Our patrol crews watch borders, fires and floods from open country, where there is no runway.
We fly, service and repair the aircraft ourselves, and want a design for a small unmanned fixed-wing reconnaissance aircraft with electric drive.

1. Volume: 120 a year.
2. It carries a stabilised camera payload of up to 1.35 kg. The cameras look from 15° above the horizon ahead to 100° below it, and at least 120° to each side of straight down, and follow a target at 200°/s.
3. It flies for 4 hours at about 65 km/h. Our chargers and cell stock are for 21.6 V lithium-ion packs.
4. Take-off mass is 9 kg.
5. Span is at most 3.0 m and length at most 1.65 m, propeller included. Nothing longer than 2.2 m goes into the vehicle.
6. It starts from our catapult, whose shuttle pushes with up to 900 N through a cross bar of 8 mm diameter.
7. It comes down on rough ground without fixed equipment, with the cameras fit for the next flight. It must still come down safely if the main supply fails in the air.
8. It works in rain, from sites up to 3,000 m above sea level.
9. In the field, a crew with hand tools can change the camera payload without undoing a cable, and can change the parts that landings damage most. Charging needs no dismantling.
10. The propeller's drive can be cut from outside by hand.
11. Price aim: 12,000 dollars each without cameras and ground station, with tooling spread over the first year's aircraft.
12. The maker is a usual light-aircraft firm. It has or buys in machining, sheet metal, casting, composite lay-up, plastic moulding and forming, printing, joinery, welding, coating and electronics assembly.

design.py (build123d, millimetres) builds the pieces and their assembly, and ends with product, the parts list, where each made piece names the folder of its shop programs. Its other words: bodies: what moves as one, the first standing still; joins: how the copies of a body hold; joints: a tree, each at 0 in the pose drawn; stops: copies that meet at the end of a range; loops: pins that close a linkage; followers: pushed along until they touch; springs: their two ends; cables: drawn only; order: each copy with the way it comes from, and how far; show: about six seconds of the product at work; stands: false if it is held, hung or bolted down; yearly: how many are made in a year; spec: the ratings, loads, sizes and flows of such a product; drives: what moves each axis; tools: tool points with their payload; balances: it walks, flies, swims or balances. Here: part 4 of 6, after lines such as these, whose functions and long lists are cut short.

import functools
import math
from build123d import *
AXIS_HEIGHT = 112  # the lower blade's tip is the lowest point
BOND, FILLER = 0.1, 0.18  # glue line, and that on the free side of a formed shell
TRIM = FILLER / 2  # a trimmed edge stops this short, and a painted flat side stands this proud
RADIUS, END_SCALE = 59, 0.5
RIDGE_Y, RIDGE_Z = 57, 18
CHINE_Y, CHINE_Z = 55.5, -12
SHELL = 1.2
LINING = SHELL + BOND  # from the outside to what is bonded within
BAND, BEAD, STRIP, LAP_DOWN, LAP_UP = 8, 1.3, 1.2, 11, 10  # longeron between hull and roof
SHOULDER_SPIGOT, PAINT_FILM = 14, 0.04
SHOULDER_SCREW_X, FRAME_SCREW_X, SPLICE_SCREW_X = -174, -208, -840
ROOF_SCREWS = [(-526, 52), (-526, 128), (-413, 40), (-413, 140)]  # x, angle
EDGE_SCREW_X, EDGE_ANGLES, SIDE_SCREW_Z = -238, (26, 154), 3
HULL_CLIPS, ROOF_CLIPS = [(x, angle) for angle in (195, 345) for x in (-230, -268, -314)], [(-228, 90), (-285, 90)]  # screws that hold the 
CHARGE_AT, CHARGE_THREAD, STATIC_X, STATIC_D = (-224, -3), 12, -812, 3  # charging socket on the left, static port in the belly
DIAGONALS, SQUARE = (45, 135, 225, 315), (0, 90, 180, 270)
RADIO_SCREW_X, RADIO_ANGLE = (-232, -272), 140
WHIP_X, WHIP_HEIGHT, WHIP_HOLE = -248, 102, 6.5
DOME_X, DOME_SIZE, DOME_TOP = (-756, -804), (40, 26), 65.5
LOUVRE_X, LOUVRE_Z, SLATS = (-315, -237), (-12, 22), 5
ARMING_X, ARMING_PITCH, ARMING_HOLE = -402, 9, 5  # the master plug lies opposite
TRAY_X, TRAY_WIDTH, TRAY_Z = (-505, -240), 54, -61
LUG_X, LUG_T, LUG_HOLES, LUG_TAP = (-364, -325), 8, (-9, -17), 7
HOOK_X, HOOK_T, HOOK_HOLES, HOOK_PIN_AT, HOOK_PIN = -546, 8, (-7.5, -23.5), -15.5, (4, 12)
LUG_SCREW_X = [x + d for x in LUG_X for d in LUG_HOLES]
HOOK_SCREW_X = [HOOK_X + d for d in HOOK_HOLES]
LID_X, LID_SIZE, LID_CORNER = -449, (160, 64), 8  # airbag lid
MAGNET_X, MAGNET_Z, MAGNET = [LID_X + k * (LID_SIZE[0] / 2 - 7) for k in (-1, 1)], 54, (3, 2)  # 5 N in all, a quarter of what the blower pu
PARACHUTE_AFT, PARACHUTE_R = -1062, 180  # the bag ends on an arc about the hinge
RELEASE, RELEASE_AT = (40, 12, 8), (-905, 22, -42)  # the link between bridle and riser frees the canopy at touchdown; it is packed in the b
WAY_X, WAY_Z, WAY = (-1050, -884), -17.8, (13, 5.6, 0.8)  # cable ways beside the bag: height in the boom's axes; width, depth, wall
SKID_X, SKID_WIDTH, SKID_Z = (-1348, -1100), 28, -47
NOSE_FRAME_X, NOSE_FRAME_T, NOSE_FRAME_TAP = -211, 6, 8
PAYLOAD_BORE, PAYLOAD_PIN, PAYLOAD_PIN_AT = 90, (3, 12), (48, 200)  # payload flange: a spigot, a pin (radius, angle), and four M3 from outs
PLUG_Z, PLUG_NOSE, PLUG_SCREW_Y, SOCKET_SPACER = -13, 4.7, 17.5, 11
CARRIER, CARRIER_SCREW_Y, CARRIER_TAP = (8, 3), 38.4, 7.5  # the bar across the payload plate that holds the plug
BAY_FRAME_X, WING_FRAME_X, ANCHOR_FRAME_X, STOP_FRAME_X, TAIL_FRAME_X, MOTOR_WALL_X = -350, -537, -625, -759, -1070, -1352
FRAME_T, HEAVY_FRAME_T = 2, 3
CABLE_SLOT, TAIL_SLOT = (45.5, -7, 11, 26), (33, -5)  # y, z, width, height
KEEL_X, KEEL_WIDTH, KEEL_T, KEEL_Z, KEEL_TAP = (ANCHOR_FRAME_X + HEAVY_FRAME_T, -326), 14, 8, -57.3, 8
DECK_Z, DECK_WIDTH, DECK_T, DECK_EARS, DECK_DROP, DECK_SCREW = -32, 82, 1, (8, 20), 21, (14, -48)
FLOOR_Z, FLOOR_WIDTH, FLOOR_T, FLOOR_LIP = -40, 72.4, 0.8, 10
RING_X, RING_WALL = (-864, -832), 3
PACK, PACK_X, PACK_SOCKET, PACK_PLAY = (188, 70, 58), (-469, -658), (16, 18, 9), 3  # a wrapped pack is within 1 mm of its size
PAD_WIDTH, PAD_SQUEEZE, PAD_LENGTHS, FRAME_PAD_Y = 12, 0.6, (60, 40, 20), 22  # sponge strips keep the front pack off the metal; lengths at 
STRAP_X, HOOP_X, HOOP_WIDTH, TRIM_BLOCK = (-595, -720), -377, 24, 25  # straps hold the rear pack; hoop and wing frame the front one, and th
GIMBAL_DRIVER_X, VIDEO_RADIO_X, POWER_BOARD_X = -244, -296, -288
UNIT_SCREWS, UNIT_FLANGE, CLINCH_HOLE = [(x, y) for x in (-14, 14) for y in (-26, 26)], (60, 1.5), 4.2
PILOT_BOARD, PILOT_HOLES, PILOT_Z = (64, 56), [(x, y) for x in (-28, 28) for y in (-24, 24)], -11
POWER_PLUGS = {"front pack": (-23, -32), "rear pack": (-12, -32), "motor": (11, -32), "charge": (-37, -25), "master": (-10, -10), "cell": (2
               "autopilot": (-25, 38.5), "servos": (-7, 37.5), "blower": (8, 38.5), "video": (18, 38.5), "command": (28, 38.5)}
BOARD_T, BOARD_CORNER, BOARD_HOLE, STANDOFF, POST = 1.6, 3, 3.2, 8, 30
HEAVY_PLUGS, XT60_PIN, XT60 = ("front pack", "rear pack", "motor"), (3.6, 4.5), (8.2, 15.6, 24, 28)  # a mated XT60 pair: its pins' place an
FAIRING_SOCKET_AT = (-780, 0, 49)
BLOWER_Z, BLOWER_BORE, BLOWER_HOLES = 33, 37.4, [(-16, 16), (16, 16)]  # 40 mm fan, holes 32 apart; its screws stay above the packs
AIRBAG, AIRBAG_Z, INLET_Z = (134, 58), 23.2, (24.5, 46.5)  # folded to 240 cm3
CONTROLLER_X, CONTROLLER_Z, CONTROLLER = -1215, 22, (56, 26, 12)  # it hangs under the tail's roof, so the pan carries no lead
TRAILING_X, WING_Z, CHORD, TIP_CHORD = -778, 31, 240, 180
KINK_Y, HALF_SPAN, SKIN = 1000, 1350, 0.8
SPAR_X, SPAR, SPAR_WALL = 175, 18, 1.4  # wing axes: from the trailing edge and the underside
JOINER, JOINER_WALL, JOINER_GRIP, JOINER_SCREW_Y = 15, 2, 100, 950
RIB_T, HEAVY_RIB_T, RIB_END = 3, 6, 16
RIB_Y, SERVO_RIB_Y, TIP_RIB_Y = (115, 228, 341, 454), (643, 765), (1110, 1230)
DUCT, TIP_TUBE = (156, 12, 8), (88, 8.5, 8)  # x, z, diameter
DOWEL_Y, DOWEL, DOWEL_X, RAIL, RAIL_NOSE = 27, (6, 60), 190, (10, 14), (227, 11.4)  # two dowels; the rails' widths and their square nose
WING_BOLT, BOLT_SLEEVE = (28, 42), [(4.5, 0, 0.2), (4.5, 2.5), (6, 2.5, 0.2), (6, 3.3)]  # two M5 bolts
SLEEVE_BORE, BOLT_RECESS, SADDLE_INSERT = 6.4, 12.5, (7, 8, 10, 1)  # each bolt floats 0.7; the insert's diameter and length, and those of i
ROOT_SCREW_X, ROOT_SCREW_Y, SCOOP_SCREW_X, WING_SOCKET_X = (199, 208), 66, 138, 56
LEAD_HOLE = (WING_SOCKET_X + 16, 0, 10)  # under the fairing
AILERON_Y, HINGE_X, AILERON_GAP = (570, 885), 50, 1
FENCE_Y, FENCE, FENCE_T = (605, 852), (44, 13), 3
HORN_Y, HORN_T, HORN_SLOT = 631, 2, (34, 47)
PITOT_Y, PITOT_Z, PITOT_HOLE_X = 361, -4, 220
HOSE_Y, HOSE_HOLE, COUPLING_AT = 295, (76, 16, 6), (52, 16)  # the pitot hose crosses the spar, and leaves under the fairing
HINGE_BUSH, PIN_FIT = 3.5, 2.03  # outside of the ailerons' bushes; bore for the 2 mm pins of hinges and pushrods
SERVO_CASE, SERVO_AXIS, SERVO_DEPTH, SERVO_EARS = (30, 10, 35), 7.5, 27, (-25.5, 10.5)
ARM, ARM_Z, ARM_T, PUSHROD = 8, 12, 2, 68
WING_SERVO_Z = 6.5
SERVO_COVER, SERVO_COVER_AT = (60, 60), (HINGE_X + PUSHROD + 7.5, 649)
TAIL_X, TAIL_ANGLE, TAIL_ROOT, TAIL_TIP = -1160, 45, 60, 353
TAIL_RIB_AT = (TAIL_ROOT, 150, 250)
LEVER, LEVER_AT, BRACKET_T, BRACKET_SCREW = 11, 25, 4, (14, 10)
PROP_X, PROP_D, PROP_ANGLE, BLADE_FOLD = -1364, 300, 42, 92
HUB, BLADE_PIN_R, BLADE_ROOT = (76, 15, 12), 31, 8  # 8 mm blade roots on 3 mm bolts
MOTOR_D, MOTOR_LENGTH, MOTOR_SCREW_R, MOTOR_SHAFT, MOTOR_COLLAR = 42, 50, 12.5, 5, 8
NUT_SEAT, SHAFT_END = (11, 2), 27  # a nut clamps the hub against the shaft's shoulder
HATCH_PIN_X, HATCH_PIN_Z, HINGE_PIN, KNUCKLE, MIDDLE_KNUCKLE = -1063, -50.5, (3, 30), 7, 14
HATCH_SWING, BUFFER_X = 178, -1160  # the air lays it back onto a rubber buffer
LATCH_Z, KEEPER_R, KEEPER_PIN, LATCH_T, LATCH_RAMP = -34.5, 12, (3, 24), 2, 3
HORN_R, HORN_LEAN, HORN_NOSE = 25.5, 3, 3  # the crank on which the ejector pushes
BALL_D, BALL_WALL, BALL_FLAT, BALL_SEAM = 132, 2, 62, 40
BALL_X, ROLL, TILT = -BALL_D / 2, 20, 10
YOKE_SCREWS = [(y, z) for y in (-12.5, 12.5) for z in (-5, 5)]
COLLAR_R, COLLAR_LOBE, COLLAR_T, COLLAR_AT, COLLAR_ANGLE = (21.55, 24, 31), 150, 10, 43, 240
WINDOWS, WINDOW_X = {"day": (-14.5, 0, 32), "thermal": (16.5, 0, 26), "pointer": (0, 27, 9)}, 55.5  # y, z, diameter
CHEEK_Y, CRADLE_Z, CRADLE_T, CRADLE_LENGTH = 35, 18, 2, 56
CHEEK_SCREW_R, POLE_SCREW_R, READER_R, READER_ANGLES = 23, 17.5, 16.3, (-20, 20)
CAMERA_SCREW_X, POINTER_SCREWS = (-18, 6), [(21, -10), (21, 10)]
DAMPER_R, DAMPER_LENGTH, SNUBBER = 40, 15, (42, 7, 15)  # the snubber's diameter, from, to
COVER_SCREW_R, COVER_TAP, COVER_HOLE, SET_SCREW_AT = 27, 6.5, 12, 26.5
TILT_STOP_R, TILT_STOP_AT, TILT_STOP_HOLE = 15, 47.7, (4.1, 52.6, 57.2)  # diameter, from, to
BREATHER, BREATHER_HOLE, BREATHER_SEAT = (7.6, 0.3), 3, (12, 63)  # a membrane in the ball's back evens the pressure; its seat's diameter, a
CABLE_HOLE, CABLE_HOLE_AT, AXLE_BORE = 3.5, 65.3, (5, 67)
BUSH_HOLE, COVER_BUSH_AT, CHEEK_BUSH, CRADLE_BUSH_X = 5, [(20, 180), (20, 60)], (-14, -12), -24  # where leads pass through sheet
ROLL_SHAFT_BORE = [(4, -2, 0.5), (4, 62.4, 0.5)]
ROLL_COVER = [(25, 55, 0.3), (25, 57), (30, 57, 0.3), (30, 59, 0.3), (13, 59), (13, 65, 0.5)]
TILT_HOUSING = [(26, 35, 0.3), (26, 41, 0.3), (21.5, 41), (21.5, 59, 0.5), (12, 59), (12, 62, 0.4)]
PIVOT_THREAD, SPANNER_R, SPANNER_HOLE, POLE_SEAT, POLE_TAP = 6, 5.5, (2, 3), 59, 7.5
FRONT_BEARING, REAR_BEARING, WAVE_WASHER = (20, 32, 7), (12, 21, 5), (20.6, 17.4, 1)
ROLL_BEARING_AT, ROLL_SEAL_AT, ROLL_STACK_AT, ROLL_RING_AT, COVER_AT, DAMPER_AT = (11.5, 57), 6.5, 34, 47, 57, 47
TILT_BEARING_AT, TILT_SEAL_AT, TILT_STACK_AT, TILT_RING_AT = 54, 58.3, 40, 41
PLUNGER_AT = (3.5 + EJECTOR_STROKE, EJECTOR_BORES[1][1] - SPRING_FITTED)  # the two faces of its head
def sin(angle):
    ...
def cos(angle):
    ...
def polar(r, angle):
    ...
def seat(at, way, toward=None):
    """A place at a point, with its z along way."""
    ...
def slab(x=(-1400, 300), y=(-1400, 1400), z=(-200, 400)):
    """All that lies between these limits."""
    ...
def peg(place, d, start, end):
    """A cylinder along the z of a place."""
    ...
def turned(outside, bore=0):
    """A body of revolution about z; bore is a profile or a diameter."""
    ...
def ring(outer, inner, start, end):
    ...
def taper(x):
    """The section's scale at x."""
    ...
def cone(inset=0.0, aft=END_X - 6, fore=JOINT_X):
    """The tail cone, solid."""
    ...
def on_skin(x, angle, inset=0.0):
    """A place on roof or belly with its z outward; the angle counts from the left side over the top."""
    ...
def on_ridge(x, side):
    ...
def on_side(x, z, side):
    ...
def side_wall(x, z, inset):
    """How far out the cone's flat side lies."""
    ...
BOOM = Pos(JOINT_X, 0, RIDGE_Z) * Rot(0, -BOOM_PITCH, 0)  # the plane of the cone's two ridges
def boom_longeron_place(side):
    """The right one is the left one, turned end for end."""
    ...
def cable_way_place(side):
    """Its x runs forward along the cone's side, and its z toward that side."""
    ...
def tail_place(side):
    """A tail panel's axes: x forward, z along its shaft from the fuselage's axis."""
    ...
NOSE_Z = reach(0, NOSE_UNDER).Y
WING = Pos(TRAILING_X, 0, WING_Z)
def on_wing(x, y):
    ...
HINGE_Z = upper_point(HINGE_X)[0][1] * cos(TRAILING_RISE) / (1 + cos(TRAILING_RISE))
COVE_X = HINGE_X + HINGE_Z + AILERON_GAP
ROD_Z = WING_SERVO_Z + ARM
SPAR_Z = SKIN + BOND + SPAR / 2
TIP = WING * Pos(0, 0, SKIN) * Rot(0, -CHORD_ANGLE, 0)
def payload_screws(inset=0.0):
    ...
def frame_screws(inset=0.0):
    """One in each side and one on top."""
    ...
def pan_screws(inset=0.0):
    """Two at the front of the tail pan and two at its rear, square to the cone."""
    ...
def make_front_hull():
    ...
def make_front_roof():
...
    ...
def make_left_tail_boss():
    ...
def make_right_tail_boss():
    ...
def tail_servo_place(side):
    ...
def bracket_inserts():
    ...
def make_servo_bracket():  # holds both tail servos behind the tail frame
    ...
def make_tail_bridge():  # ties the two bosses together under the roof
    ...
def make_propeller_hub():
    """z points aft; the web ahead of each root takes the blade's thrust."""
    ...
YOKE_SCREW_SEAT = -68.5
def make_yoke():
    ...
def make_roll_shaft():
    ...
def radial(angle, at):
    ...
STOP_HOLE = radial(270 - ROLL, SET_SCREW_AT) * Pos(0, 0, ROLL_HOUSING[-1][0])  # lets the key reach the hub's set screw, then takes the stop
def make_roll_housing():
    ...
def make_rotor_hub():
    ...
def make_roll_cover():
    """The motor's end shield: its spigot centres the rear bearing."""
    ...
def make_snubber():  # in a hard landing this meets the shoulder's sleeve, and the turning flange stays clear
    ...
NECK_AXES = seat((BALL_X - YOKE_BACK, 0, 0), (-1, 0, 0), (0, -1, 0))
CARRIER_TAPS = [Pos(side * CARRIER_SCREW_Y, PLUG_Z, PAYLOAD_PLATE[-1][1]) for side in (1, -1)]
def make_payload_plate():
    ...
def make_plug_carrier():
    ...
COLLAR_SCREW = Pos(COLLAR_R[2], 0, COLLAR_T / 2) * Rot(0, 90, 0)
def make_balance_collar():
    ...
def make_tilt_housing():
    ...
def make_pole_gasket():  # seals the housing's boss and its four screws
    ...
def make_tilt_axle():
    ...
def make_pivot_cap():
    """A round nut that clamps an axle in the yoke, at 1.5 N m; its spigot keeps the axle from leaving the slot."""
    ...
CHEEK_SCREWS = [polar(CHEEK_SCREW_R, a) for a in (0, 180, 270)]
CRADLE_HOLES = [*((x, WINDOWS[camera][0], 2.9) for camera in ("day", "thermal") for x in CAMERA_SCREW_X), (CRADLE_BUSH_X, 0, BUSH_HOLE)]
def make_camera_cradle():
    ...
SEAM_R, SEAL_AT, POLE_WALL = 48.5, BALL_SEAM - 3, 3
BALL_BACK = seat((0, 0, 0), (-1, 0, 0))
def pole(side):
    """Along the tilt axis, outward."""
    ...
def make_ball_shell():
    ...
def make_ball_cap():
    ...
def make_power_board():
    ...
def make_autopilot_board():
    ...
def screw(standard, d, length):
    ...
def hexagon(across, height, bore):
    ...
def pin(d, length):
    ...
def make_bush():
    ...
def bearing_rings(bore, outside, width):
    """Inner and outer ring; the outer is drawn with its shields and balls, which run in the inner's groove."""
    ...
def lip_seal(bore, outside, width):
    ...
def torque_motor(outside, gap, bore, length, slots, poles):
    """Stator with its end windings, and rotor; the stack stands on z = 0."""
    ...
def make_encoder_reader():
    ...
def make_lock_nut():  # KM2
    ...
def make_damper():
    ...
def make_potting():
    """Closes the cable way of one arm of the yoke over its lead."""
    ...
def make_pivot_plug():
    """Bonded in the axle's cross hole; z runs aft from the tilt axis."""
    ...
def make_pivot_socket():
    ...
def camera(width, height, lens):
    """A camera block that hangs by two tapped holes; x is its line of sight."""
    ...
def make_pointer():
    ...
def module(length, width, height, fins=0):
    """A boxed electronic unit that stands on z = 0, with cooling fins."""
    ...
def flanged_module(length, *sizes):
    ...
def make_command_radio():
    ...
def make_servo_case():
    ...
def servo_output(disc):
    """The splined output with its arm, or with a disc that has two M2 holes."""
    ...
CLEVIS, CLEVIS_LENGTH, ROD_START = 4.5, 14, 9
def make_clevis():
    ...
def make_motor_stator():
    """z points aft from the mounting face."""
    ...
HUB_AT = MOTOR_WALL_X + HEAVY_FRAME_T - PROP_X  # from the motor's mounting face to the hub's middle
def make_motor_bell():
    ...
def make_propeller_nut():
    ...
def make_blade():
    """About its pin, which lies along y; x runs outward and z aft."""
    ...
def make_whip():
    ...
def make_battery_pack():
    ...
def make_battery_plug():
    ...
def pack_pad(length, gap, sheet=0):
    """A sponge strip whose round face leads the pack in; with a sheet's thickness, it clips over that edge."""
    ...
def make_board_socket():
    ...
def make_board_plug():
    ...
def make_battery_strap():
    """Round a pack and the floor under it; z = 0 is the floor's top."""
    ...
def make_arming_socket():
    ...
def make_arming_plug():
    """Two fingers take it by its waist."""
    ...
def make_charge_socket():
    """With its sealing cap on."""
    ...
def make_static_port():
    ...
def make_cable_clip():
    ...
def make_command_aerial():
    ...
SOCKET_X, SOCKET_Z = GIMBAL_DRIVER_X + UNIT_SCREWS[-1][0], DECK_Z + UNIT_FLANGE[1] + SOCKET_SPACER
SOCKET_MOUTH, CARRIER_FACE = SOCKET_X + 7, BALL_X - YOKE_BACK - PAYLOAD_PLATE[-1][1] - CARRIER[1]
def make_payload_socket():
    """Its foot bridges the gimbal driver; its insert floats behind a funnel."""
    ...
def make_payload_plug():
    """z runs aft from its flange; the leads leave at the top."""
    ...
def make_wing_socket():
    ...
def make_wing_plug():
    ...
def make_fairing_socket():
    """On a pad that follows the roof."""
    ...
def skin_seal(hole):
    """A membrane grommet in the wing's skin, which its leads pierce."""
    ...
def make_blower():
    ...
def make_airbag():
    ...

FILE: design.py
def make_parachute():
    """Canopy, pilot chute and lines, packed by hand in a bag that is bonded to the hatch."""
    ends = [(x, side_wall(x, CHINE_Z * taper(x), LINING + WAY[1] + 0.3)) for x in (PARACHUTE_AFT, RING_X[0])]
    with BuildPart() as bag:
        add(cone(SHELL + BOND, PARACHUTE_AFT, RING_X[0]))
        add(Pos(0, 0, -2.5) * cone(SHELL - 1, PARACHUTE_AFT - 1, RING_X[0] + 1), mode=Mode.INTERSECT)  # clear of the roof
        with BuildSketch() as plan:
            Polygon(*((x, -y) for x, y in ends), *ends[::-1], align=None)  # it passes between the cable ways
            fillet(plan.vertices().group_by(Axis.X)[0], 8)
        extrude(amount=RADIUS, both=True, mode=Mode.INTERSECT)
        add(peg(HATCH_PIN, 2 * PARACHUTE_R, -60, 60), mode=Mode.INTERSECT)  # it swings out past the latch
        add([slab((PARACHUTE_AFT - 1, HORN_PAD[1] + 1), (-4.5, 4.5), (-60, HORN_AT[1] + HORN_NOSE + 1)), slab((PARACHUTE_AFT - 1, HORN_PAD[1] + 1), (-12, 12), (-60, -42)),
             slab((KEEPER_FACE - 15, RING_X[0]), (-15, 15), (-60, LATCH_Z - KEEPER_R + 5))], mode=Mode.SUBTRACT)
        add(Pos(RELEASE_AT) * slab((-RELEASE[0] / 2, RELEASE[0]), (-RELEASE[1] / 2, RELEASE[1] / 2), (0, RELEASE[2])), mode=Mode.SUBTRACT)
    return bag.part


def grommet(panel):
    """Oval, for a frame's cable slot."""
    _, _, width, height = CABLE_SLOT
    with BuildPart() as edging:
        for grow, start, length, mode in ((0, 0, panel, Mode.ADD), (1.6, -1, 1, Mode.ADD), (1.6, panel, 1, Mode.ADD), (-1.6, -1, panel + 2, Mode.SUBTRACT)):
            with BuildSketch(Plane.XY.offset(start)):
                SlotOverall(height + grow, width + grow, rotation=90)
            extrude(amount=length, mode=mode)
    return edging.part


def cable_bush(hole):
    shank = (hole - BOND) / 2
    return turned([(shank, -FRAME_T, 0.2), (shank, 0), (shank + 0.8, 0), (shank + 0.8, 0.6)], hole - 1)


def wire_seal(bore, *wires):
    """A rubber plug, a tenth larger than its bore, with a hole for each lead."""
    with BuildPart() as plug:
        add(pin(1.1 * bore, 4))
        with Locations(*wires):
            Hole(0.9)
    return plug.part


def make_o_ring():
    with BuildPart() as seal:
        Torus(SEAM_R - 0.75, 0.75)
    return seal.part


def window(name):
    return ring(WINDOWS[name][2] - 2 * BOND, 0, 0, 2)


def window_place(name):
    return seat((WINDOW_X + BOND, *WINDOWS[name][:2]), (1, 0, 0))


# ---------------------------------------------------------------- places

SIDES, HANDS = (1, -1), ("left", "right")
CRAFT = Pos(0, 0, AXIS_HEIGHT)
PANEL = CRAFT * WING
YOKE = CRAFT * Pos(BALL_X, 0, 0) * Rot(ROLL, 0, 0)
BALL = YOKE * Rot(0, TILT, 0)
NECK = CRAFT * NECK_AXES
SPINDLE = NECK * Rot(0, 0, -ROLL)
PROP = CRAFT * seat((PROP_X, 0, 0), (-1, 0, 0), (0, -sin(PROP_ANGLE), cos(PROP_ANGLE)))
MOTOR = CRAFT * seat((MOTOR_WALL_X + HEAVY_FRAME_T, 0, 0), (-1, 0, 0), (0, 1, 0))
BLADES = [PROP * Rot(0, 0, turn) * Pos(BLADE_PIN_R, 0, 0) for turn in (0, 180)]
FINS = [CRAFT * tail_place(side) for side in SIDES]
FLIP = Rot(180, 0, 0)
AILERON_RIB_Y = (AILERON_Y[0], HORN_Y + HORN_T / 2 + BOND, SERVO_RIB_Y[1], AILERON_Y[1] - RIB_T)
SENSOR_Z, CELL_Z, PAD_Y = -48, -13, 29


def frame_at(x):
    return CRAFT * Plane.YZ.offset(x).location


def ribs_at(stations, thickness):
    """Plates that stand in the wing outboard of each station, first the left ones."""
    return [PANEL * Pos(0, max(side * y, side * (y + thickness)), 0) * Rot(90, 0, 0) for side in SIDES for y in stations]


def under_belly(x, z, thickness):
    return CRAFT * Pos(x, thickness / 2, z) * Rot(90, 0, 0)


PILOT = CRAFT * seat((STOP_FRAME_X, 0, PILOT_Z), (-1, 0, 0), (0, -1, 0))
DECK = CRAFT * Pos(0, 0, DECK_Z)
POSTS, SPACERS = [DECK * Pos(x, y) for x, y in DECK_SPACERS], [PILOT * Pos(x, y) for x, y in PILOT_HOLES]
EARS = [CRAFT * seat((x + way * DECK_T, y, z), (way, 0, 0)) for x, way in zip(DECK_X, (1, -1)) for y, z in deck_screws()]
CLIPS = [CRAFT * on_skin(*at) for at in HULL_CLIPS + ROOF_CLIPS]
LINKS = [CRAFT * on_ridge(ARMING_X, side) for side in (-1, 1)]  # arming plug and master plug
CHARGE = CRAFT * on_side(*CHARGE_AT, 1)
PAYLOAD_SOCKET, PAYLOAD_PLUG = CRAFT * Pos(SOCKET_X, 0, SOCKET_Z), CRAFT * seat((CARRIER_FACE, 0, PLUG_Z), (-1, 0, 0), (0, -1, 0))
SOCKET_NUTS = [at for at in DECK_NUTS if at[0] == SOCKET_X]
BOARD_PLUGS = [DECK * Pos(POWER_BOARD_X, 0, POST + BOARD_T) * Pos(POWER_PLUGS[name]) for name in HEAVY_PLUGS]
FAIRING_SOCKET = CRAFT * Pos(FAIRING_SOCKET_AT)
SIDE_TO_SIDE = (Pos(), Pos(sum(LOUVRE_X), 0, 0) * Rot(0, 0, 180))
COUPLING = PANEL * on_wing(*COUPLING_AT)
ROOT_SCREWS = [PANEL * on_wing(x, side * ROOT_SCREW_Y) for x in ROOT_SCREW_X for side in SIDES]
BLOWER = frame_at(BAY_FRAME_X + HEAVY_FRAME_T) * Pos(0, BLOWER_Z)
PACK_PLUGS = [CRAFT * Pos(x - PACK[0] / 2 + 2, 0, FLOOR_Z + PACK[2] + PACK_SOCKET[2] / 2) for x in PACK_X]
WING_SOCKET = PANEL * on_wing(WING_SOCKET_X, 0)
HOUSINGS, AXLES = ([body * pole(side) for side in SIDES] for body in (BALL, YOKE))
PIVOTS = [axle * radial(180, CABLE_HOLE_AT) for axle in AXLES]
COLLAR = HOUSINGS[1] * Pos(0, 0, COLLAR_AT) * Rot(0, 0, COLLAR_ANGLE)
READERS = [NECK * Pos(0, 0, COVER_AT) * FLIP, HOUSINGS[1] * Pos(0, 0, CHEEK_Y) * Rot(0, 0, 270)]
CAMERA_BACKS = [BALL * seat((-32, WINDOWS[name][0], 0), (-1, 0, 0)) for name in ("thermal", "day")]
CRADLE_TOP = BALL * Pos(0, 0, CRADLE_Z + CRADLE_T)
CABLE_BUSHES = [*(NECK * Pos(*polar(*at), COVER_AT + FRAME_T) for at in COVER_BUSH_AT), BALL * Pos(CRADLE_BUSH_X, 0, CRADLE_Z) * FLIP,
                *(BALL * seat((CHEEK_BUSH[0], side * (CHEEK_Y - CRADLE_T), CHEEK_BUSH[1]), (0, -side, 0)) for side in SIDES)]

# Servos: left and right aileron, left and right tail panel, latch. A pushrod's place is at the servo's arm, with x aft and z along the pin
SERVOS = ([PANEL * seat((HINGE_X + PUSHROD, side * SERVO_RIB_Y[0], WING_SERVO_Z), (0, -side, 0), (-1, 0, 0)) for side in SIDES]
          + [CRAFT * tail_servo_place(side) for side in SIDES] + [CRAFT * LATCH_SERVO])
SERVO_WALLS = (HEAVY_RIB_T, HEAVY_RIB_T, BRACKET_T, BRACKET_T, RING_WALL)
SERVO_ARMS = [servo * Rot(0, 0, -90 * side) for servo, side in zip(SERVOS, SIDES * 2)]
RODS = ([PANEL * seat((HINGE_X + PUSHROD, side * HORN_Y, ROD_Z), (0, -side, 0), (-1, 0, 0)) for side in SIDES]
        + [fin * Pos(PUSHROD, side * LEVER, LEVER_AT + ARM_T / 2) * Rot(0, 0, 180) for fin, side in zip(FINS, SIDES)])
CLEVISES = [rod * end for rod in RODS for end in (Pos(), Pos(PUSHROD, 0, 0) * Rot(0, 0, 180))]

if __name__ == "__main__":
    louvre, dome, lug, tail_longeron = make_louvre(), make_aerial_dome(), make_launch_lug(), make_tail_longeron()
    wing_rib, servo_rib, joint_rib, aileron_rib = make_wing_rib(), make_servo_rib(), make_joint_rib(), make_aileron_rib()
    inner_tip_rib, outer_tip_rib, tip_plate, joiner, tip_tube = make_inner_tip_rib(), make_outer_tip_rib(), make_tip_plate(), make_tip_joiner(), make_tip_tube()
    cove, horn, fence, servo_cover = make_cove_strip(), make_aileron_horn(), make_aileron_fence(), make_servo_cover()
    tail_skin, tail_rib, tail_cap, tail_shaft, lever, bush = make_tail_skin(), make_tail_rib(), make_tail_cap(), make_tail_shaft(), make_tail_lever(), make_bush()
    servo_case, servo_arm, clevis, blade = make_servo_case(), servo_output(0), make_clevis(), make_blade()
    tilt_housing, tilt_axle, pivot_cap, reader, damper = make_tilt_housing(), make_tilt_axle(), make_pivot_cap(), make_encoder_reader(), make_damper()
    pack, pack_plug, strap, gasket = make_battery_pack(), make_battery_plug(), make_battery_strap(), make_pole_gasket()
    leading_edge, stringer, sleeve, cable_way = make_leading_edge(), make_stringer(), make_bolt_sleeve(), make_cable_way()
    link_socket, link_plug, clip, potting = make_arming_socket(), make_arming_plug(), make_cable_clip(), make_potting()
    clinch, foot = turned([(CLINCH_HOLE / 2, -0.9), (CLINCH_HOLE / 2, 0), (3.15, 0), (3.15, 1.5)], 3), turned([(4.2, -5), (5, 0)])
    roll_inner, roll_outer = bearing_rings(*FRONT_BEARING)
    rear_inner, rear_outer = bearing_rings(*REAR_BEARING)
    side_pad = pack_pad(PAD_LENGTHS[1], HOOP_INSIDE - PACK[1] / 2)
    baffle, board_socket, board_plug, pivot_plug, pivot_socket = make_vent_baffle(), make_board_socket(), make_board_plug(), make_pivot_plug(), make_pivot_socket()
    saddle_insert = turned([(SADDLE_INSERT[0] / 2, -SADDLE_INSERT[1]), (SADDLE_INSERT[0] / 2, -SADDLE_INSERT[3]), (SADDLE_INSERT[2] / 2, -SADDLE_INSERT[3]), (SADDLE_INSERT[2] / 2, 0)], 5)
    tilt_inner, tilt_outer = bearing_rings(10, 15, 4)

    roll_stator, roll_rotor = torque_motor(50, 35, 26, 16, 18, 20)
    tilt_stator, tilt_rotor = torque_motor(40, 25.5, 17, 15.2, 12, 14)
    assembly = Compound(children=[
        CRAFT * make_front_hull(),  # Front hull-1
        CRAFT * make_front_roof(),  # Front roof-1
        CRAFT * make_wing_fairing(),  # Wing fairing-1
        CRAFT * BOOM * make_tail_hull(),  # Tail hull-1
        CRAFT * BOOM * make_tail_roof(),  # Tail roof-1
        CRAFT * BOOM * make_tail_pan(),  # Tail pan-1
        CRAFT * make_front_pan_seat(),  # Front pan seat-1
        CRAFT * make_rear_pan_seat(),  # Rear pan seat-1
        *[CRAFT * place * ring(3.5, 2.5, -4, 0) for place in pan_screws(1.5)],  # Pan insert
        *[CRAFT * place * screw("ISO7380", 2.5, 6) for place in pan_screws(-PAINT_FILM)],  # Pan screw
        *[CRAFT * on_skin(*at, 1.5) * ring(3.5, 2.5, -4, 0) for at in ROOF_SCREWS],  # Roof insert
        *[CRAFT * on_skin(*at, -PAINT_FILM) * screw("ISO7380", 2.5, 6) for at in ROOF_SCREWS],  # Roof screw
        *[CRAFT * on_skin(EDGE_SCREW_X, a, -PAINT_FILM) * screw("TAPPING", 2.2, 6.5) for a in EDGE_ANGLES],  # Edge screw
        *[place * Pos(0, 0, -SHELL - 0.09) * clip for place in CLIPS],  # Cable clip
        *[place * Pos(0, 0, PAINT_FILM) * screw("ISO7380", 2.5, 6) for place in CLIPS],  # Clip screw
        CRAFT * Pos(0, RIDGE_Y, RIDGE_Z) * make_left_longeron(),  # Left longeron-1
        CRAFT * Pos(0, -RIDGE_Y, RIDGE_Z) * make_right_longeron(),  # Right longeron-1
        *[CRAFT * boom_longeron_place(side) * tail_longeron for side in SIDES],  # Tail longeron
        CRAFT * make_nose_shoulder(),  # Nose shoulder-1
        *[CRAFT * on_skin(SHOULDER_SCREW_X, a, 1.5) * ring(3.5, 2.5, -4, 0) for a in DIAGONALS],  # Shoulder insert
        *[CRAFT * on_skin(SHOULDER_SCREW_X, a, -PAINT_FILM) * screw("ISO7380", 2.5, 6) for a in DIAGONALS],  # Shoulder screw
        frame_at(NOSE_FRAME_X) * make_nose_frame(),  # Nose frame-1
        *[CRAFT * place * screw("ISO7380", 2.5, 6) for place in frame_screws(-TRIM)],  # Frame screw
        frame_at(NOSE_FRAME_X) * Pos(*polar(*PAYLOAD_PIN_AT), 0.8) * pin(*PAYLOAD_PIN),  # Payload pin-1
        frame_at(BAY_FRAME_X) * make_bay_frame(),  # Bay frame-1
        frame_at(WING_FRAME_X) * make_wing_frame(),  # Wing frame-1
        frame_at(ANCHOR_FRAME_X) * make_anchor_frame(),  # Anchor frame-1
        frame_at(STOP_FRAME_X) * make_stop_frame(),  # Stop frame-1
        frame_at(TAIL_FRAME_X) * make_tail_frame(),  # Tail frame-1
        frame_at(MOTOR_WALL_X) * make_motor_wall(),  # Motor wall-1
        *[frame_at(x) * Pos(side * y, z) * grommet(FRAME_T) for x, (y, z, *_) in ((STOP_FRAME_X, CABLE_SLOT), (TAIL_FRAME_X, TAIL_SLOT)) for side in SIDES],  # Grommet
        *[frame_at(x) * Pos(side * CABLE_SLOT[0], CABLE_SLOT[1]) * grommet(HEAVY_FRAME_T) for x in (BAY_FRAME_X, WING_FRAME_X, ANCHOR_FRAME_X) for side in SIDES],  # Wide grommet
        CRAFT * make_splice_ring(),  # Splice ring-1
        *[CRAFT * place * ring(4, 3, -4, 0) for place in splice_inserts()],  # Splice insert
        CRAFT * on_skin(SPLICE_SCREW_X, 90) * screw("ISO7380", 3, 6),  # Fairing screw-1
        *[CRAFT * on_ridge(SPLICE_SCREW_X, side) * Pos(0, 0, BEAD - 0.5) * screw("ISO7380", 3, 8) for side in SIDES],  # Splice screw
        CRAFT * Pos(0, 0, KEEL_Z) * make_keel_bar(),  # Keel bar-1
        CRAFT * Pos(0, 0, KEEL_Z) * KEEL_END * Pos(0, 0, HEAVY_FRAME_T) * screw("ISO4762", 4, 8),  # Keel screw-1
        CRAFT * make_belly_tray(),  # Belly tray-1
        *[under_belly(x, TRAY_Z, LUG_T) * lug for x in LUG_X],  # Launch lug
        under_belly(HOOK_X, KEEL_Z, HOOK_T) * make_launch_hook(),  # Launch hook-1
        CRAFT * Pos(HOOK_X + HOOK_PIN_AT, 0, KEEL_Z - HOOK_PIN[1] / 2) * pin(*HOOK_PIN),  # Hook pin-1
        *[CRAFT * Pos(x, 0, KEEL_Z + KEEL_T) * screw("ISO4762", 3, 16) for x in LUG_SCREW_X],  # Lug screw
        *[CRAFT * Pos(x, 0, KEEL_Z + KEEL_T) * screw("ISO4762", 4, 16) for x in HOOK_SCREW_X],  # Hook screw
        *[CRAFT * place * louvre for place in SIDE_TO_SIDE],  # Louvre
        *[CRAFT * place * baffle for place in SIDE_TO_SIDE],  # Vent baffle
        CRAFT * make_tail_skid(),  # Tail skid-1
        CRAFT * make_tail_spine(),  # Tail spine-1
        CRAFT * make_left_saddle(),  # Left saddle-1
        CRAFT * make_right_saddle(),  # Right saddle-1
        *[PANEL * Pos(WING_BOLT[0], side * WING_BOLT[1], 0) * saddle_insert for side in SIDES],  # Saddle insert
        CRAFT * make_air_scoop(),  # Air scoop-1
        *[CRAFT * Pos(TRAILING_X + SCOOP_SCREW_X, side * DOWEL_Y, 57) * screw("ISO7380", 3, 10) for side in SIDES],  # Scoop screw
        *[CRAFT * Pos(x, 0, 0) * dome for x in DOME_X],  # Aerial dome
        *[CRAFT * Pos(x, 0, RADIUS) * module(15, 15, 4) for x in DOME_X],  # Satellite aerial
        FAIRING_SOCKET * make_fairing_socket(),  # Fairing socket-1
        FAIRING_SOCKET * make_wing_plug(),  # Fairing plug-1
        CRAFT * on_skin(WHIP_X, 90) * make_whip(),  # Whip aerial-1
        CRAFT * on_skin(WHIP_X, 90, SHELL + 0.22) * FLIP * hexagon(10, 3, 6),  # Whip nut-1
        CRAFT * make_command_aerial(),  # Command aerial-1
        CRAFT * on_skin(STATIC_X, 270) * make_static_port(),  # Static port-1

        # equipment and supply
        CRAFT * make_equipment_deck(),  # Equipment deck-1
        *[place * Pos(0, 0, -DECK_T - HEAVY_FRAME_T) * FLIP * screw("ISO7380", 3, 6) for place in EARS[:2]],  # Deck screw
        *[place * Pos(0, 0, 0.09 - DECK_T - NOSE_FRAME_T) * FLIP * screw("ISO10642", 3, 10) for place in EARS[2:]],  # Nose screw
        DECK * Pos(GIMBAL_DRIVER_X, 0) * flanged_module(40, 40, 12),  # Gimbal driver-1
        DECK * Pos(VIDEO_RADIO_X, 0) * flanged_module(52, 44, 24, 7),  # Video radio-1
        *[place * clinch for place in (*(DECK * Pos(x, y, -DECK_T) * FLIP for x, y in DECK_NUTS), *EARS)],  # Deck nut
        *[DECK * Pos(x, y, UNIT_FLANGE[1]) * screw("ISO7380", 3, 5) for x, y in DECK_NUTS if x != SOCKET_X],  # Unit screw
        *[DECK * Pos(x, y, UNIT_FLANGE[1]) * ring(6, 3.2, 0, SOCKET_SPACER) for x, y in SOCKET_NUTS],  # Socket spacer
        *[PAYLOAD_SOCKET * Pos(0, y, 2) * screw("ISO7380", 3, 20) for _, y in SOCKET_NUTS],  # Socket screw
        *[DECK * Pos(x, y, -DECK_T) * FLIP * screw("ISO7380", 3, 5) for x, y in DECK_SPACERS],  # Deck spacer screw
        CRAFT * on_skin(sum(RADIO_SCREW_X) / 2, RADIO_ANGLE, SHELL + 0.04) * make_command_radio(),  # Command radio-1
        *[CRAFT * on_skin(x, RADIO_ANGLE) * screw("ISO7380", 2.5, 6) for x in RADIO_SCREW_X],  # Radio screw
        *[place * hexagon(5.5, POST, 3) for place in POSTS],  # Board post
        *[place * hexagon(5.5, STANDOFF, 3) for place in SPACERS],  # Spacer
        DECK * Pos(POWER_BOARD_X, 0, POST) * make_power_board(),  # Power board-1
        *[place * board_socket for place in BOARD_PLUGS],  # Board socket
        *[place * board_plug for place in BOARD_PLUGS],  # Board plug
        PILOT * Pos(0, 0, STANDOFF) * make_autopilot_board(),  # Autopilot board-1
        CRAFT * make_drip_hood(),  # Drip hood-1
        *[place * Pos(0, 0, height + BOARD_T) * screw("ISO7380", 3, 5) for places, height in ((POSTS, POST), (SPACERS, STANDOFF)) for place in places],  # Board screw
        *[place * Pos(0, 0, -FRAME_T) * FLIP * screw("ISO7380", 3, 6) for place in SPACERS],  # Spacer screw
        frame_at(BAY_FRAME_X + HEAVY_FRAME_T) * Pos(0, CELL_Z) * module(56, 31, 14),  # Backup cell-1
        PILOT * Pos(0, SENSOR_Z - PILOT_Z) * module(20, 12, 8),  # Airspeed sensor-1
        PAYLOAD_SOCKET * make_payload_socket(),  # Payload socket-1
        CRAFT * make_battery_floor(),  # Battery floor-1
        CRAFT * Pos(HOOP_X, 0, FLOOR_Z + HOOP[1] + FLOOR_T) * make_pack_hoop(),  # Pack hoop-1
        CRAFT * Pos(HOOP_X - PAD_WIDTH / 2, 0, FLOOR_Z + HOOP[1]) * pack_pad(PAD_LENGTHS[0], PACK_PLAY),  # Hoop pad-1
        *[CRAFT * seat((HOOP_X - PAD_WIDTH / 2, side * HOOP_INSIDE, FLOOR_Z + FLOOR_LIP + 3 + PAD_LENGTHS[1] / 2), (0, side, 0), (1, 0, 0)) * side_pad for side in SIDES],  # Side pad
        *[CRAFT * Pos(WING_FRAME_X + HEAVY_FRAME_T / 2, side * FRAME_PAD_Y, FLOOR_Z + HOOP[1]) * pack_pad(PAD_LENGTHS[2], PACK_PLAY, HEAVY_FRAME_T) for side in SIDES],  # Frame pad
        frame_at(BAY_FRAME_X - TRIM_BLOCK) * Pos(0, FLOOR_Z) * make_trim_block(),  # Trim block-1
        *[PILOT * Pos(side * PAD_Y, 0, -FRAME_T) * foot for side in SIDES],  # Stop pad
        *[CRAFT * Pos(x, 0, FLOOR_Z) * pack for x in PACK_X],  # Battery pack
        *[place * pack_plug for place in PACK_PLUGS],  # Battery plug
        *[CRAFT * Pos(x, 0, FLOOR_Z) * strap for x in STRAP_X],  # Battery strap
        LINKS[0] * link_socket,  # Arming socket-1
        LINKS[0] * link_plug,  # Arming plug-1
        LINKS[1] * link_socket,  # Master socket-1
        LINKS[1] * link_plug,  # Master plug-1
        CHARGE * Pos(0, 0, TRIM) * make_charge_socket(),  # Charge socket-1
        CHARGE * Pos(0, 0, -SHELL - 0.02) * FLIP * hexagon(14, 3, CHARGE_THREAD),  # Charge nut-1

        # airbag and parachute
        CRAFT * make_airbag_box(),  # Airbag box-1
        CRAFT * make_airbag_lid(),  # Airbag lid-1
        *[CRAFT * Pos(x, 0, z) * pin(*MAGNET) for z in (MAGNET_Z - MAGNET[1], MAGNET_Z) for x in MAGNET_X],  # Magnet
        CRAFT * Pos(LID_X, 0, AIRBAG_Z) * make_airbag(),  # Airbag-1
        BLOWER * make_blower(),  # Blower-1
        *[BLOWER * Pos(x, y, 3) * screw("ISO7380", 3, 6) for x, y in BLOWER_HOLES],  # Blower screw
        CRAFT * make_parachute(),  # Parachute-1
        CRAFT * Pos(RELEASE_AT) * module(*RELEASE),  # Ground release-1
        CRAFT * BOOM * make_parachute_hatch(),  # Parachute hatch-1
        CRAFT * make_hinge_bracket(),  # Hinge bracket-1
        CRAFT * make_hinge_leaf(),  # Hinge leaf-1
        CRAFT * HATCH_PIN * Pos(0, 0, -HINGE_PIN[1] / 2) * pin(*HINGE_PIN),  # Hatch pin-1
        CRAFT * Pos(BUFFER_X, 0, SKID_Z) * foot,  # Hatch buffer-1
        CRAFT * make_hatch_horn(),  # Hatch horn-1
        CRAFT * EJECTOR * make_ejector_tube(),  # Ejector tube-1
        CRAFT * EJECTOR * make_ejector_cap(),  # Ejector cap-1
        CRAFT * EJECTOR * make_plunger(),  # Plunger-1
        CRAFT * EJECTOR * Pos(0, 0, PLUNGER_AT[1]) * make_ejector_spring(),  # Ejector spring-1
        *[CRAFT * cable_way_place(side) * cable_way for side in SIDES],  # Cable way
        CRAFT * make_hatch_keeper(),  # Hatch keeper-1
        CRAFT * KEEPER * pin(*KEEPER_PIN),  # Keeper pin-1
        CRAFT * make_latch_guide(),  # Latch guide-1
        CRAFT * LATCH * servo_output(1),  # Servo disc-1
        CRAFT * LATCH * Pos(0, 0, LATCH_AT) * make_latch_hook(),  # Latch hook-1
        *[CRAFT * LATCH * Pos(0, side * 6, LATCH_AT + LATCH_T) * screw("ISO4762", 2, 5) for side in SIDES],  # Latch screw

        # wing
        PANEL * make_upper_skin(),  # Upper skin-1
        PANEL * make_lower_skin(),  # Lower skin-1
        PANEL * Pos(SPAR_X, 0, SPAR_Z) * make_spar(),  # Spar-1
        PANEL * stringer_places()[0] * make_spar_cap(),  # Spar cap-1
        *[PANEL * place * stringer for place in stringer_places()[1:]],  # Stringer
        *[PANEL * seat((0, y, 0), (0, 0, 1), (0, -1, 0)) * leading_edge for y in (KINK_Y, -NOSE_HALF)],  # Leading edge
        PANEL * make_wing_block(),  # Wing block-1
        *[PANEL * Pos(SCOOP_SCREW_X, side * DOWEL_Y, 21) * ring(4, 3, -4, 0) for side in SIDES],  # Block insert
        *[PANEL * seat((DOWEL_X, side * DOWEL_Y, NOSE_Z), (1, 0, 0)) * pin(*DOWEL) for side in SIDES],  # Wing dowel
        *[PANEL * Pos(WING_BOLT[0], side * WING_BOLT[1], 0) * sleeve for side in SIDES],  # Bolt sleeve
        *[PANEL * Pos(WING_BOLT[0], side * WING_BOLT[1], WING_BOLT_SEAT) * screw("ISO7380", 5, 12) for side in SIDES],  # Wing bolt
        *[place * screw("TAPPING", 2.2, 6.5) for place in ROOT_SCREWS],  # Root screw
        WING_SOCKET * make_wing_socket(),  # Wing socket-1
        WING_SOCKET * make_wing_plug(),  # Wing plug-1
        PANEL * on_wing(*LEAD_HOLE[:2]) * skin_seal(LEAD_HOLE[2]),  # Lead seal-1
        PANEL * on_wing(*HOSE_HOLE[:2]) * skin_seal(HOSE_HOLE[2]),  # Hose seal-1
        *[place * wing_rib for place in ribs_at(RIB_Y + HINGE_RIB_Y, RIB_T)],  # Wing rib
        *[place * servo_rib for place in ribs_at(SERVO_RIB_Y, HEAVY_RIB_T)],  # Servo rib
        *[place * joint_rib for place in ribs_at((KINK_Y - HEAVY_RIB_T, TIP_SKIN_Y[0]), HEAVY_RIB_T)],  # Joint rib
        *[PANEL * seat((COVE_X, side * sum(AILERON_Y) / 2, SKIN + BOND), (1, 0, 0), (0, 1, 0)) * cove for side in SIDES],  # Cove strip
        *[PANEL * Pos(SERVO_COVER_AT[0], side * SERVO_COVER_AT[1], -SKIN - BOND) * servo_cover for side in SIDES],  # Servo cover
        PANEL * Pos(0, PITOT_Y, 0) * make_pitot_pod(),  # Pitot pod-1
        PANEL * Pos(0, PITOT_Y, 0) * PITOT * make_pitot_tube(),  # Pitot tube-1
        COUPLING * module(22, 8, 8),  # Hose coupling-1
        CRAFT * TIP * make_left_tip_upper(),  # Left tip upper-1
        CRAFT * TIP * make_right_tip_upper(),  # Right tip upper-1
        CRAFT * TIP * make_left_tip_lower(),  # Left tip lower-1
        CRAFT * TIP * make_right_tip_lower(),  # Right tip lower-1
        *[place * inner_tip_rib for place in ribs_at(TIP_RIB_Y[:1], RIB_T)],  # Inner tip rib
        *[place * outer_tip_rib for place in ribs_at(TIP_RIB_Y[1:], RIB_T)],  # Outer tip rib
        *[place * tip_plate for place in ribs_at([HALF_SPAN - RIB_T], RIB_T)],  # Tip plate
        *[PANEL * Pos(SPAR_X, side * JOINER_SCREW_Y, SPAR_Z) * Rot(0, 0, 90 - 90 * side) * joiner for side in SIDES],  # Tip joiner
        *[PANEL * seat((TIP_TUBE[0], side * TIP_TUBE_Y[0], TIP_TUBE[1]), (0, side, 0)) * tip_tube for side in SIDES],  # Tip tube
        *[PANEL * Pos(SPAR_X, side * JOINER_SCREW_Y, 0) * FLIP * screw("ISO7380", 3, 20) for side in SIDES],  # Tip screw
        PANEL * Pos(0, AILERON_Y[0], 0) * make_left_aileron(),  # Left aileron-1
        PANEL * Pos(0, -AILERON_Y[0], 0) * make_right_aileron(),  # Right aileron-1
        *[place * aileron_rib for place in ribs_at(AILERON_RIB_Y, RIB_T)],  # Aileron rib
        *[place * horn for place in ribs_at([HORN_Y - HORN_T / 2], HORN_T)],  # Aileron horn
        *[place * fence for place in ribs_at([y - FENCE_T / 2 for y in FENCE_Y], FENCE_T)],  # Aileron fence
        *[PANEL * seat((HINGE_X, side * y - 6, HINGE_Z), (0, 1, 0)) * pin(2, 12) for side in SIDES for y in AILERON_Y],  # Aileron pin
        *[place * Pos(HINGE_X, HINGE_Z) * ring(HINGE_BUSH, PIN_FIT, 0, RIB_T) for place in ribs_at(AILERON_RIB_Y[::3], RIB_T)],  # Hinge bush

        # servos and pushrods
        *[place * servo_case for place in SERVOS],  # Servo
        *[place * Pos(x, 0, 1.5) * screw("ISO4762", 2, 10) for place in SERVOS[:2] for x in SERVO_EARS],  # Wing servo screw
        *[place * Pos(x, 0, 1.5) * screw("ISO4762", 2, 8) for place in SERVOS[2:] for x in SERVO_EARS],  # Servo screw
        *[place * Pos(x, 0, -wall) * Rot(180, 0, 90) * hexagon(4, 1.6, 2) for place, wall in zip(SERVOS, SERVO_WALLS) for x in SERVO_EARS],  # Servo nut
        *[place * servo_arm for place in SERVO_ARMS],  # Servo arm
        *[place * clevis for place in CLEVISES],  # Clevis
        *[place * Pos(0, 0, 2.5) * screw("ISO4762", 2, 5) for place in CLEVISES],  # Clevis screw
        *[rod * seat((ROD_START, 0, 0), (-1, 0, 0)) * ring(2, 0, 2 * ROD_START - PUSHROD, 0) for rod in RODS],  # Pushrod
        *[place * seat((CLEVIS_LENGTH, 0, 0), (1, 0, 0), (0, 0, 1)) * hexagon(4, 1.6, 2) for place in CLEVISES],  # Clevis nut

        # tail
        CRAFT * make_servo_bracket(),  # Servo bracket-1
        *[CRAFT * place * ring(4, 3, -4, 0) for place in bracket_inserts()],  # Bracket insert
        *[CRAFT * place * Pos(0, 0, FRAME_T) * screw("ISO7380", 3, 6) for place in bracket_inserts()],  # Bracket screw
        CRAFT * make_tail_bridge(),  # Tail bridge-1
        FINS[0] * make_left_tail_boss(),  # Left tail boss-1
        FINS[1] * make_right_tail_boss(),  # Right tail boss-1
        FINS[0] * make_left_tail_fairing(),  # Left tail fairing-1
        FINS[1] * make_right_tail_fairing(),  # Right tail fairing-1

        *[fin * place * bush for fin in FINS for place in (Pos(0, 0, BOSS_ENDS[0]) * FLIP, Pos(0, 0, BOSS_ENDS[1]))],  # Tail bush
        *[fin * Pos(0, 0, TAIL_ROOT) * tail_skin for fin in FINS],  # Tail skin
        *[fin * Pos(0, 0, z) * tail_rib for fin in FINS for z in TAIL_RIB_AT],  # Tail rib
        *[fin * Pos(0, 0, TAIL_TIP - RIB_T) * tail_cap for fin in FINS],  # Tail cap
        *[fin * tail_shaft for fin in FINS],  # Tail shaft
        *[fin * Pos(0, 0, LEVER_AT) * turn * lever for fin, turn in zip(FINS, (Pos(), Pos(0, 0, ARM_T) * FLIP))],  # Tail lever
        *[fin * Pos(0, 0, LEVER_AT) * FLIP * ring(8, 2.7, 0, 0.8) for fin in FINS],  # Lever washer
        *[fin * Pos(0, 0, LEVER_AT - 0.8) * FLIP * screw("ISO7380", 2.5, 8) for fin in FINS],  # Lever screw

        # propeller drive
        CRAFT * make_lead_guard(),  # Lead guard-1
        CRAFT * make_controller_cradle(),  # Controller cradle-1
        CRAFT * Pos(CONTROLLER_X, 0, CONTROLLER_Z) * FLIP * module(*CONTROLLER, 5),  # Motor controller-1
        MOTOR * make_motor_stator(),  # Motor stator-1
        PROP * Pos(0, 0, -HUB_AT) * make_motor_bell(),  # Motor bell-1
        *[MOTOR * Pos(*polar(MOTOR_SCREW_R, a), HEAVY_FRAME_T) * screw("ISO7380", 4, 8) for a in DIAGONALS],  # Motor screw
        PROP * make_propeller_hub(),  # Propeller hub-1
        PROP * seat((0, 7, 0), (0, 1, 0)) * screw("ISO4026", 4, 5),  # Hub screw-1
        PROP * Pos(0, 0, HUB[2] / 2 - NUT_SEAT[1]) * ring(10, 5.3, 0, 1),  # Propeller washer-1
        PROP * Pos(0, 0, HUB[2] / 2 - NUT_SEAT[1] + 1) * make_propeller_nut(),  # Propeller nut-1
        *[place * blade for place in BLADES],  # Blade
        *[place * pole(1) * Pos(0, 0, HUB[1] / 2) * screw("ISO4762", 3, 20) for place in BLADES],  # Blade bolt
        *[place * pole(-1) * Pos(0, 0, HUB[1] / 2) * hexagon(5.5, 4, 3) for place in BLADES],  # Blade nut

        # roll drive
        NECK * make_payload_plate(),  # Payload plate-1
        PAYLOAD_PLUG * Pos(0, 0, -CARRIER[1]) * make_plug_carrier(),  # Plug carrier-1
        *[NECK * place * Pos(0, 0, CARRIER[1]) * screw("ISO7380", 2.5, 8) for place in CARRIER_TAPS],  # Carrier screw
        PAYLOAD_PLUG * make_payload_plug(),  # Payload plug-1
        *[PAYLOAD_PLUG * Pos(side * PLUG_SCREW_Y, 0, 1.5) * screw("ISO4762", 2.5, 5) for side in SIDES],  # Plug screw
        *[CRAFT * place * screw("ISO7380", 3, 20) for place in payload_screws(-PAINT_FILM)],  # Payload screw
        *[NECK * Pos(*polar(DAMPER_R, a), DAMPER_AT) * damper for a in SQUARE],  # Damper
        *[NECK * Pos(*polar(DAMPER_R, a), DAMPER_AT - 3) * FLIP * screw("ISO7380", 4, 6) for a in SQUARE],  # Damper screw
        NECK * make_roll_housing(),  # Roll housing-1
        NECK * make_snubber(),  # Snubber-1
        NECK * Pos(0, 0, ROLL_SEAL_AT) * lip_seal(22, 28, 4),  # Roll seal-1
        NECK * Pos(0, 0, ROLL_BEARING_AT[0]) * roll_outer,  # Roll bearing outer-1
        SPINDLE * Pos(0, 0, ROLL_BEARING_AT[0]) * roll_inner,  # Roll bearing inner-1
        NECK * Pos(0, 0, ROLL_BEARING_AT[1]) * rear_outer,  # Rear bearing outer-1
        SPINDLE * Pos(0, 0, ROLL_BEARING_AT[1]) * rear_inner,  # Rear bearing inner-1
        NECK * Pos(0, 0, ROLL_BEARING_AT[1] + REAR_BEARING[2]) * ring(*WAVE_WASHER[:2], 0, WAVE_WASHER[2]),  # Wave washer-1
        NECK * Pos(0, 0, ROLL_STACK_AT) * roll_stator,  # Roll stator-1
        SPINDLE * Pos(0, 0, ROLL_STACK_AT) * roll_rotor,  # Roll rotor-1
        SPINDLE * make_roll_shaft(),  # Roll shaft-1
        SPINDLE * Pos(0, 0, 4) * wire_seal(2 * ROLL_SHAFT_BORE[0][0], (1.2, 0), (-1.2, 0)),  # Shaft plug-1
        SPINDLE * make_rotor_hub(),  # Rotor hub-1
        SPINDLE * radial(270, SET_SCREW_AT) * Pos(0, 0, 12.48) * screw("ISO4026", 3, 4),  # Rotor screw-1
        SPINDLE * radial(90 - ROLL, SET_SCREW_AT) * Pos(0, 0, 8.6) * pin(3, 12),  # Roll stop pin-1
        *[place * ring(25, 17, 0, 4) for place in (SPINDLE * Pos(0, 0, ROLL_RING_AT), AXLES[1] * Pos(0, 0, TILT_RING_AT))],  # Encoder ring
        *[place * reader for place in READERS],  # Encoder reader
        *[place * Pos(*polar(READER_R, a), -FRAME_T) * FLIP * screw("ISO4762", 2, 6) for place in READERS for a in READER_ANGLES],  # Reader screw
        SPINDLE * Pos(0, 0, ROLL_RING_AT + 4) * make_lock_nut(),  # Lock nut-1
        NECK * make_roll_cover(),  # Roll cover-1
        *[NECK * Pos(*polar(COVER_SCREW_R, a), COVER_AT + FRAME_T) * screw("ISO4762", 2, 6) for a in DIAGONALS],  # Cover screw
        NECK * Pos(0, 0, ROLL_COVER[-1][1]) * cable_bush(COVER_HOLE),  # Centre bush-1
        NECK * STOP_HOLE * screw("ISO4762", 4, 12),  # Stop screw-1
        YOKE * make_yoke(),  # Yoke-1
        *[YOKE * turn * potting for turn in (Pos(), FLIP)],  # Potting
        *[place * pivot_socket for place in PIVOTS],  # Pivot socket
        *[YOKE * seat((YOKE_SCREW_SEAT, y, z), (1, 0, 0)) * screw("ISO4762", 2.5, 10) for y, z in YOKE_SCREWS],  # Yoke screw

        # tilt drive and ball
        *[place * tilt_axle for place in AXLES],  # Tilt axle
        *[place * Pos(0, 0, 50) * wire_seal(AXLE_BORE[0], (0, 0)) for place in AXLES],  # Axle plug
        *[place * pivot_cap for place in AXLES],  # Pivot cap
        *[place * pivot_plug for place in PIVOTS],  # Pivot plug
        *[place * tilt_housing for place in HOUSINGS],  # Tilt housing
        *[place * Pos(0, 0, POLE_SEAT) * gasket for place in HOUSINGS],  # Pole gasket
        *[place * Pos(0, 0, TILT_SEAL_AT) * lip_seal(10, 14, 3) for place in HOUSINGS],  # Tilt seal
        *[place * Pos(0, 0, TILT_BEARING_AT) * tilt_outer for place in HOUSINGS],  # Tilt bearing outer
        *[place * Pos(0, 0, TILT_BEARING_AT) * tilt_inner for place in AXLES],  # Tilt bearing inner
        HOUSINGS[0] * Pos(0, 0, TILT_STACK_AT) * tilt_stator,  # Tilt stator-1
        AXLES[0] * Pos(0, 0, TILT_STACK_AT) * tilt_rotor,  # Tilt rotor-1
        HOUSINGS[1] * Pos(-TILT_STOP_R, 0, TILT_STOP_HOLE[2] - 12) * pin(4, 12),  # Tilt stop pin-1
        COLLAR * make_balance_collar(),  # Balance collar-1
        COLLAR * COLLAR_SCREW * Pos(0, 0, TILT_HOUSING[2][0] + 8 - COLLAR_R[2]) * screw("ISO4026", 3, 8),  # Collar screw-1
        AXLES[1] * radial(0, TILT_STOP_AT) * Pos(0, 0, 2.6) * pin(4, 16),  # Axle pin-1
        BALL * make_camera_cradle(),  # Camera cradle-1
        *[place * cable_bush(BUSH_HOLE) for place in CABLE_BUSHES],  # Cable bush
        *[BALL * seat((x, side * (CHEEK_Y - CRADLE_T), z), (0, -side, 0)) * screw("ISO7380", 2.5, 6) for side in SIDES for x, z in CHEEK_SCREWS],  # Cheek screw
        BALL * Pos(0, WINDOWS["day"][0], 0) * camera(30, 30, 28),  # Day camera-1
        BALL * Pos(0, WINDOWS["thermal"][0], 0) * camera(26, 26, 22),  # Thermal camera-1
        *[CRADLE_TOP * Pos(x, y) * screw("ISO7380", 2.5, 6) for x, y, _ in CRADLE_HOLES[:4]],  # Camera screw
        CRADLE_TOP * make_pointer(),  # Pointer-1
        *[CRADLE_TOP * Pos(x, y, 1.5) * screw("ISO4762", 2, 4) for x, y in POINTER_SCREWS],  # Pointer screw
        CRADLE_TOP * Pos(-12, 0) * module(14, 14, 4),  # Ball gyro-1
        CAMERA_BACKS[0] * module(22, 22, 7),  # Tilt driver-1
        CAMERA_BACKS[1] * module(22, 22, 7),  # Video switch-1
        BALL * make_ball_shell(),  # Ball shell-1
        BALL * BALL_BACK * Pos(0, 0, BREATHER_SEAT[1]) * ring(BREATHER[0], 0, -BREATHER[1], 0),  # Breather-1
        BALL * make_ball_cap(),  # Ball cap-1
        HOUSINGS[0] * Pos(0, 0, SEAL_AT) * make_o_ring(),  # Seam ring-1
        *[place * Pos(*polar(POLE_SCREW_R, a), BALL_FLAT) * screw("ISO10642", 2, 8) for place in HOUSINGS for a in DIAGONALS],  # Shell screw
        BALL * window_place("day") * window("day"),  # Day window-1
        BALL * window_place("thermal") * window("thermal"),  # Thermal window-1
        BALL * window_place("pointer") * window("pointer"),  # Pointer window-1
    ])


# ---------------------------------------------------------------- the product

GREY, BARE, WOOD = "#787e81 paint", "aluminium", "plywood"
FORE, AFT, LEFT, RIGHT, ABOVE, BELOW = (1, 0, 0), (-1, 0, 0), (0, 1, 0), (0, -1, 0), (0, 0, 1), (0, 0, -1)


def spot(place, *point):
    return [round(v, 3) for v in (place * Pos(*point)).position]


def way(place, direction=ABOVE):
    return [round(v, 5) for v in (place * Pos(direction)).position - place.position]


def each(name, *numbers):
    return [f"{name}-{number}" for number in numbers]


def upto(name, last, first=1):
    return each(name, *range(first, last + 1))


def one(*names):
    return [f"{name}-1" for name in names]


def made(material, finish, *names, **more):
    return {name: {"folder": name.lower().replace(" ", "_"), "material": material, "finish": finish, **more} for name in names}


def standard(size, *names, **more):
    return {name: {"bought": size, **more} for name in names}


def unit(name, material, finish, grams, threads=(), **more):
    return {"bought": name, "material": material, "finish": finish, "grams": grams, **({"threads": list(threads)} if threads else {}), **more}


PITCH = {2: 0.4, 2.5: 0.45, 3: 0.5, 4: 0.7, 5: 0.8, 6: 1, 12: 1, 15: 1}


def thread(d, x, y, start, end, male=False):
    return {"male": male, "d": d, "pitch": PITCH[d], "from": [x, y, start], "to": [x, y, end]}
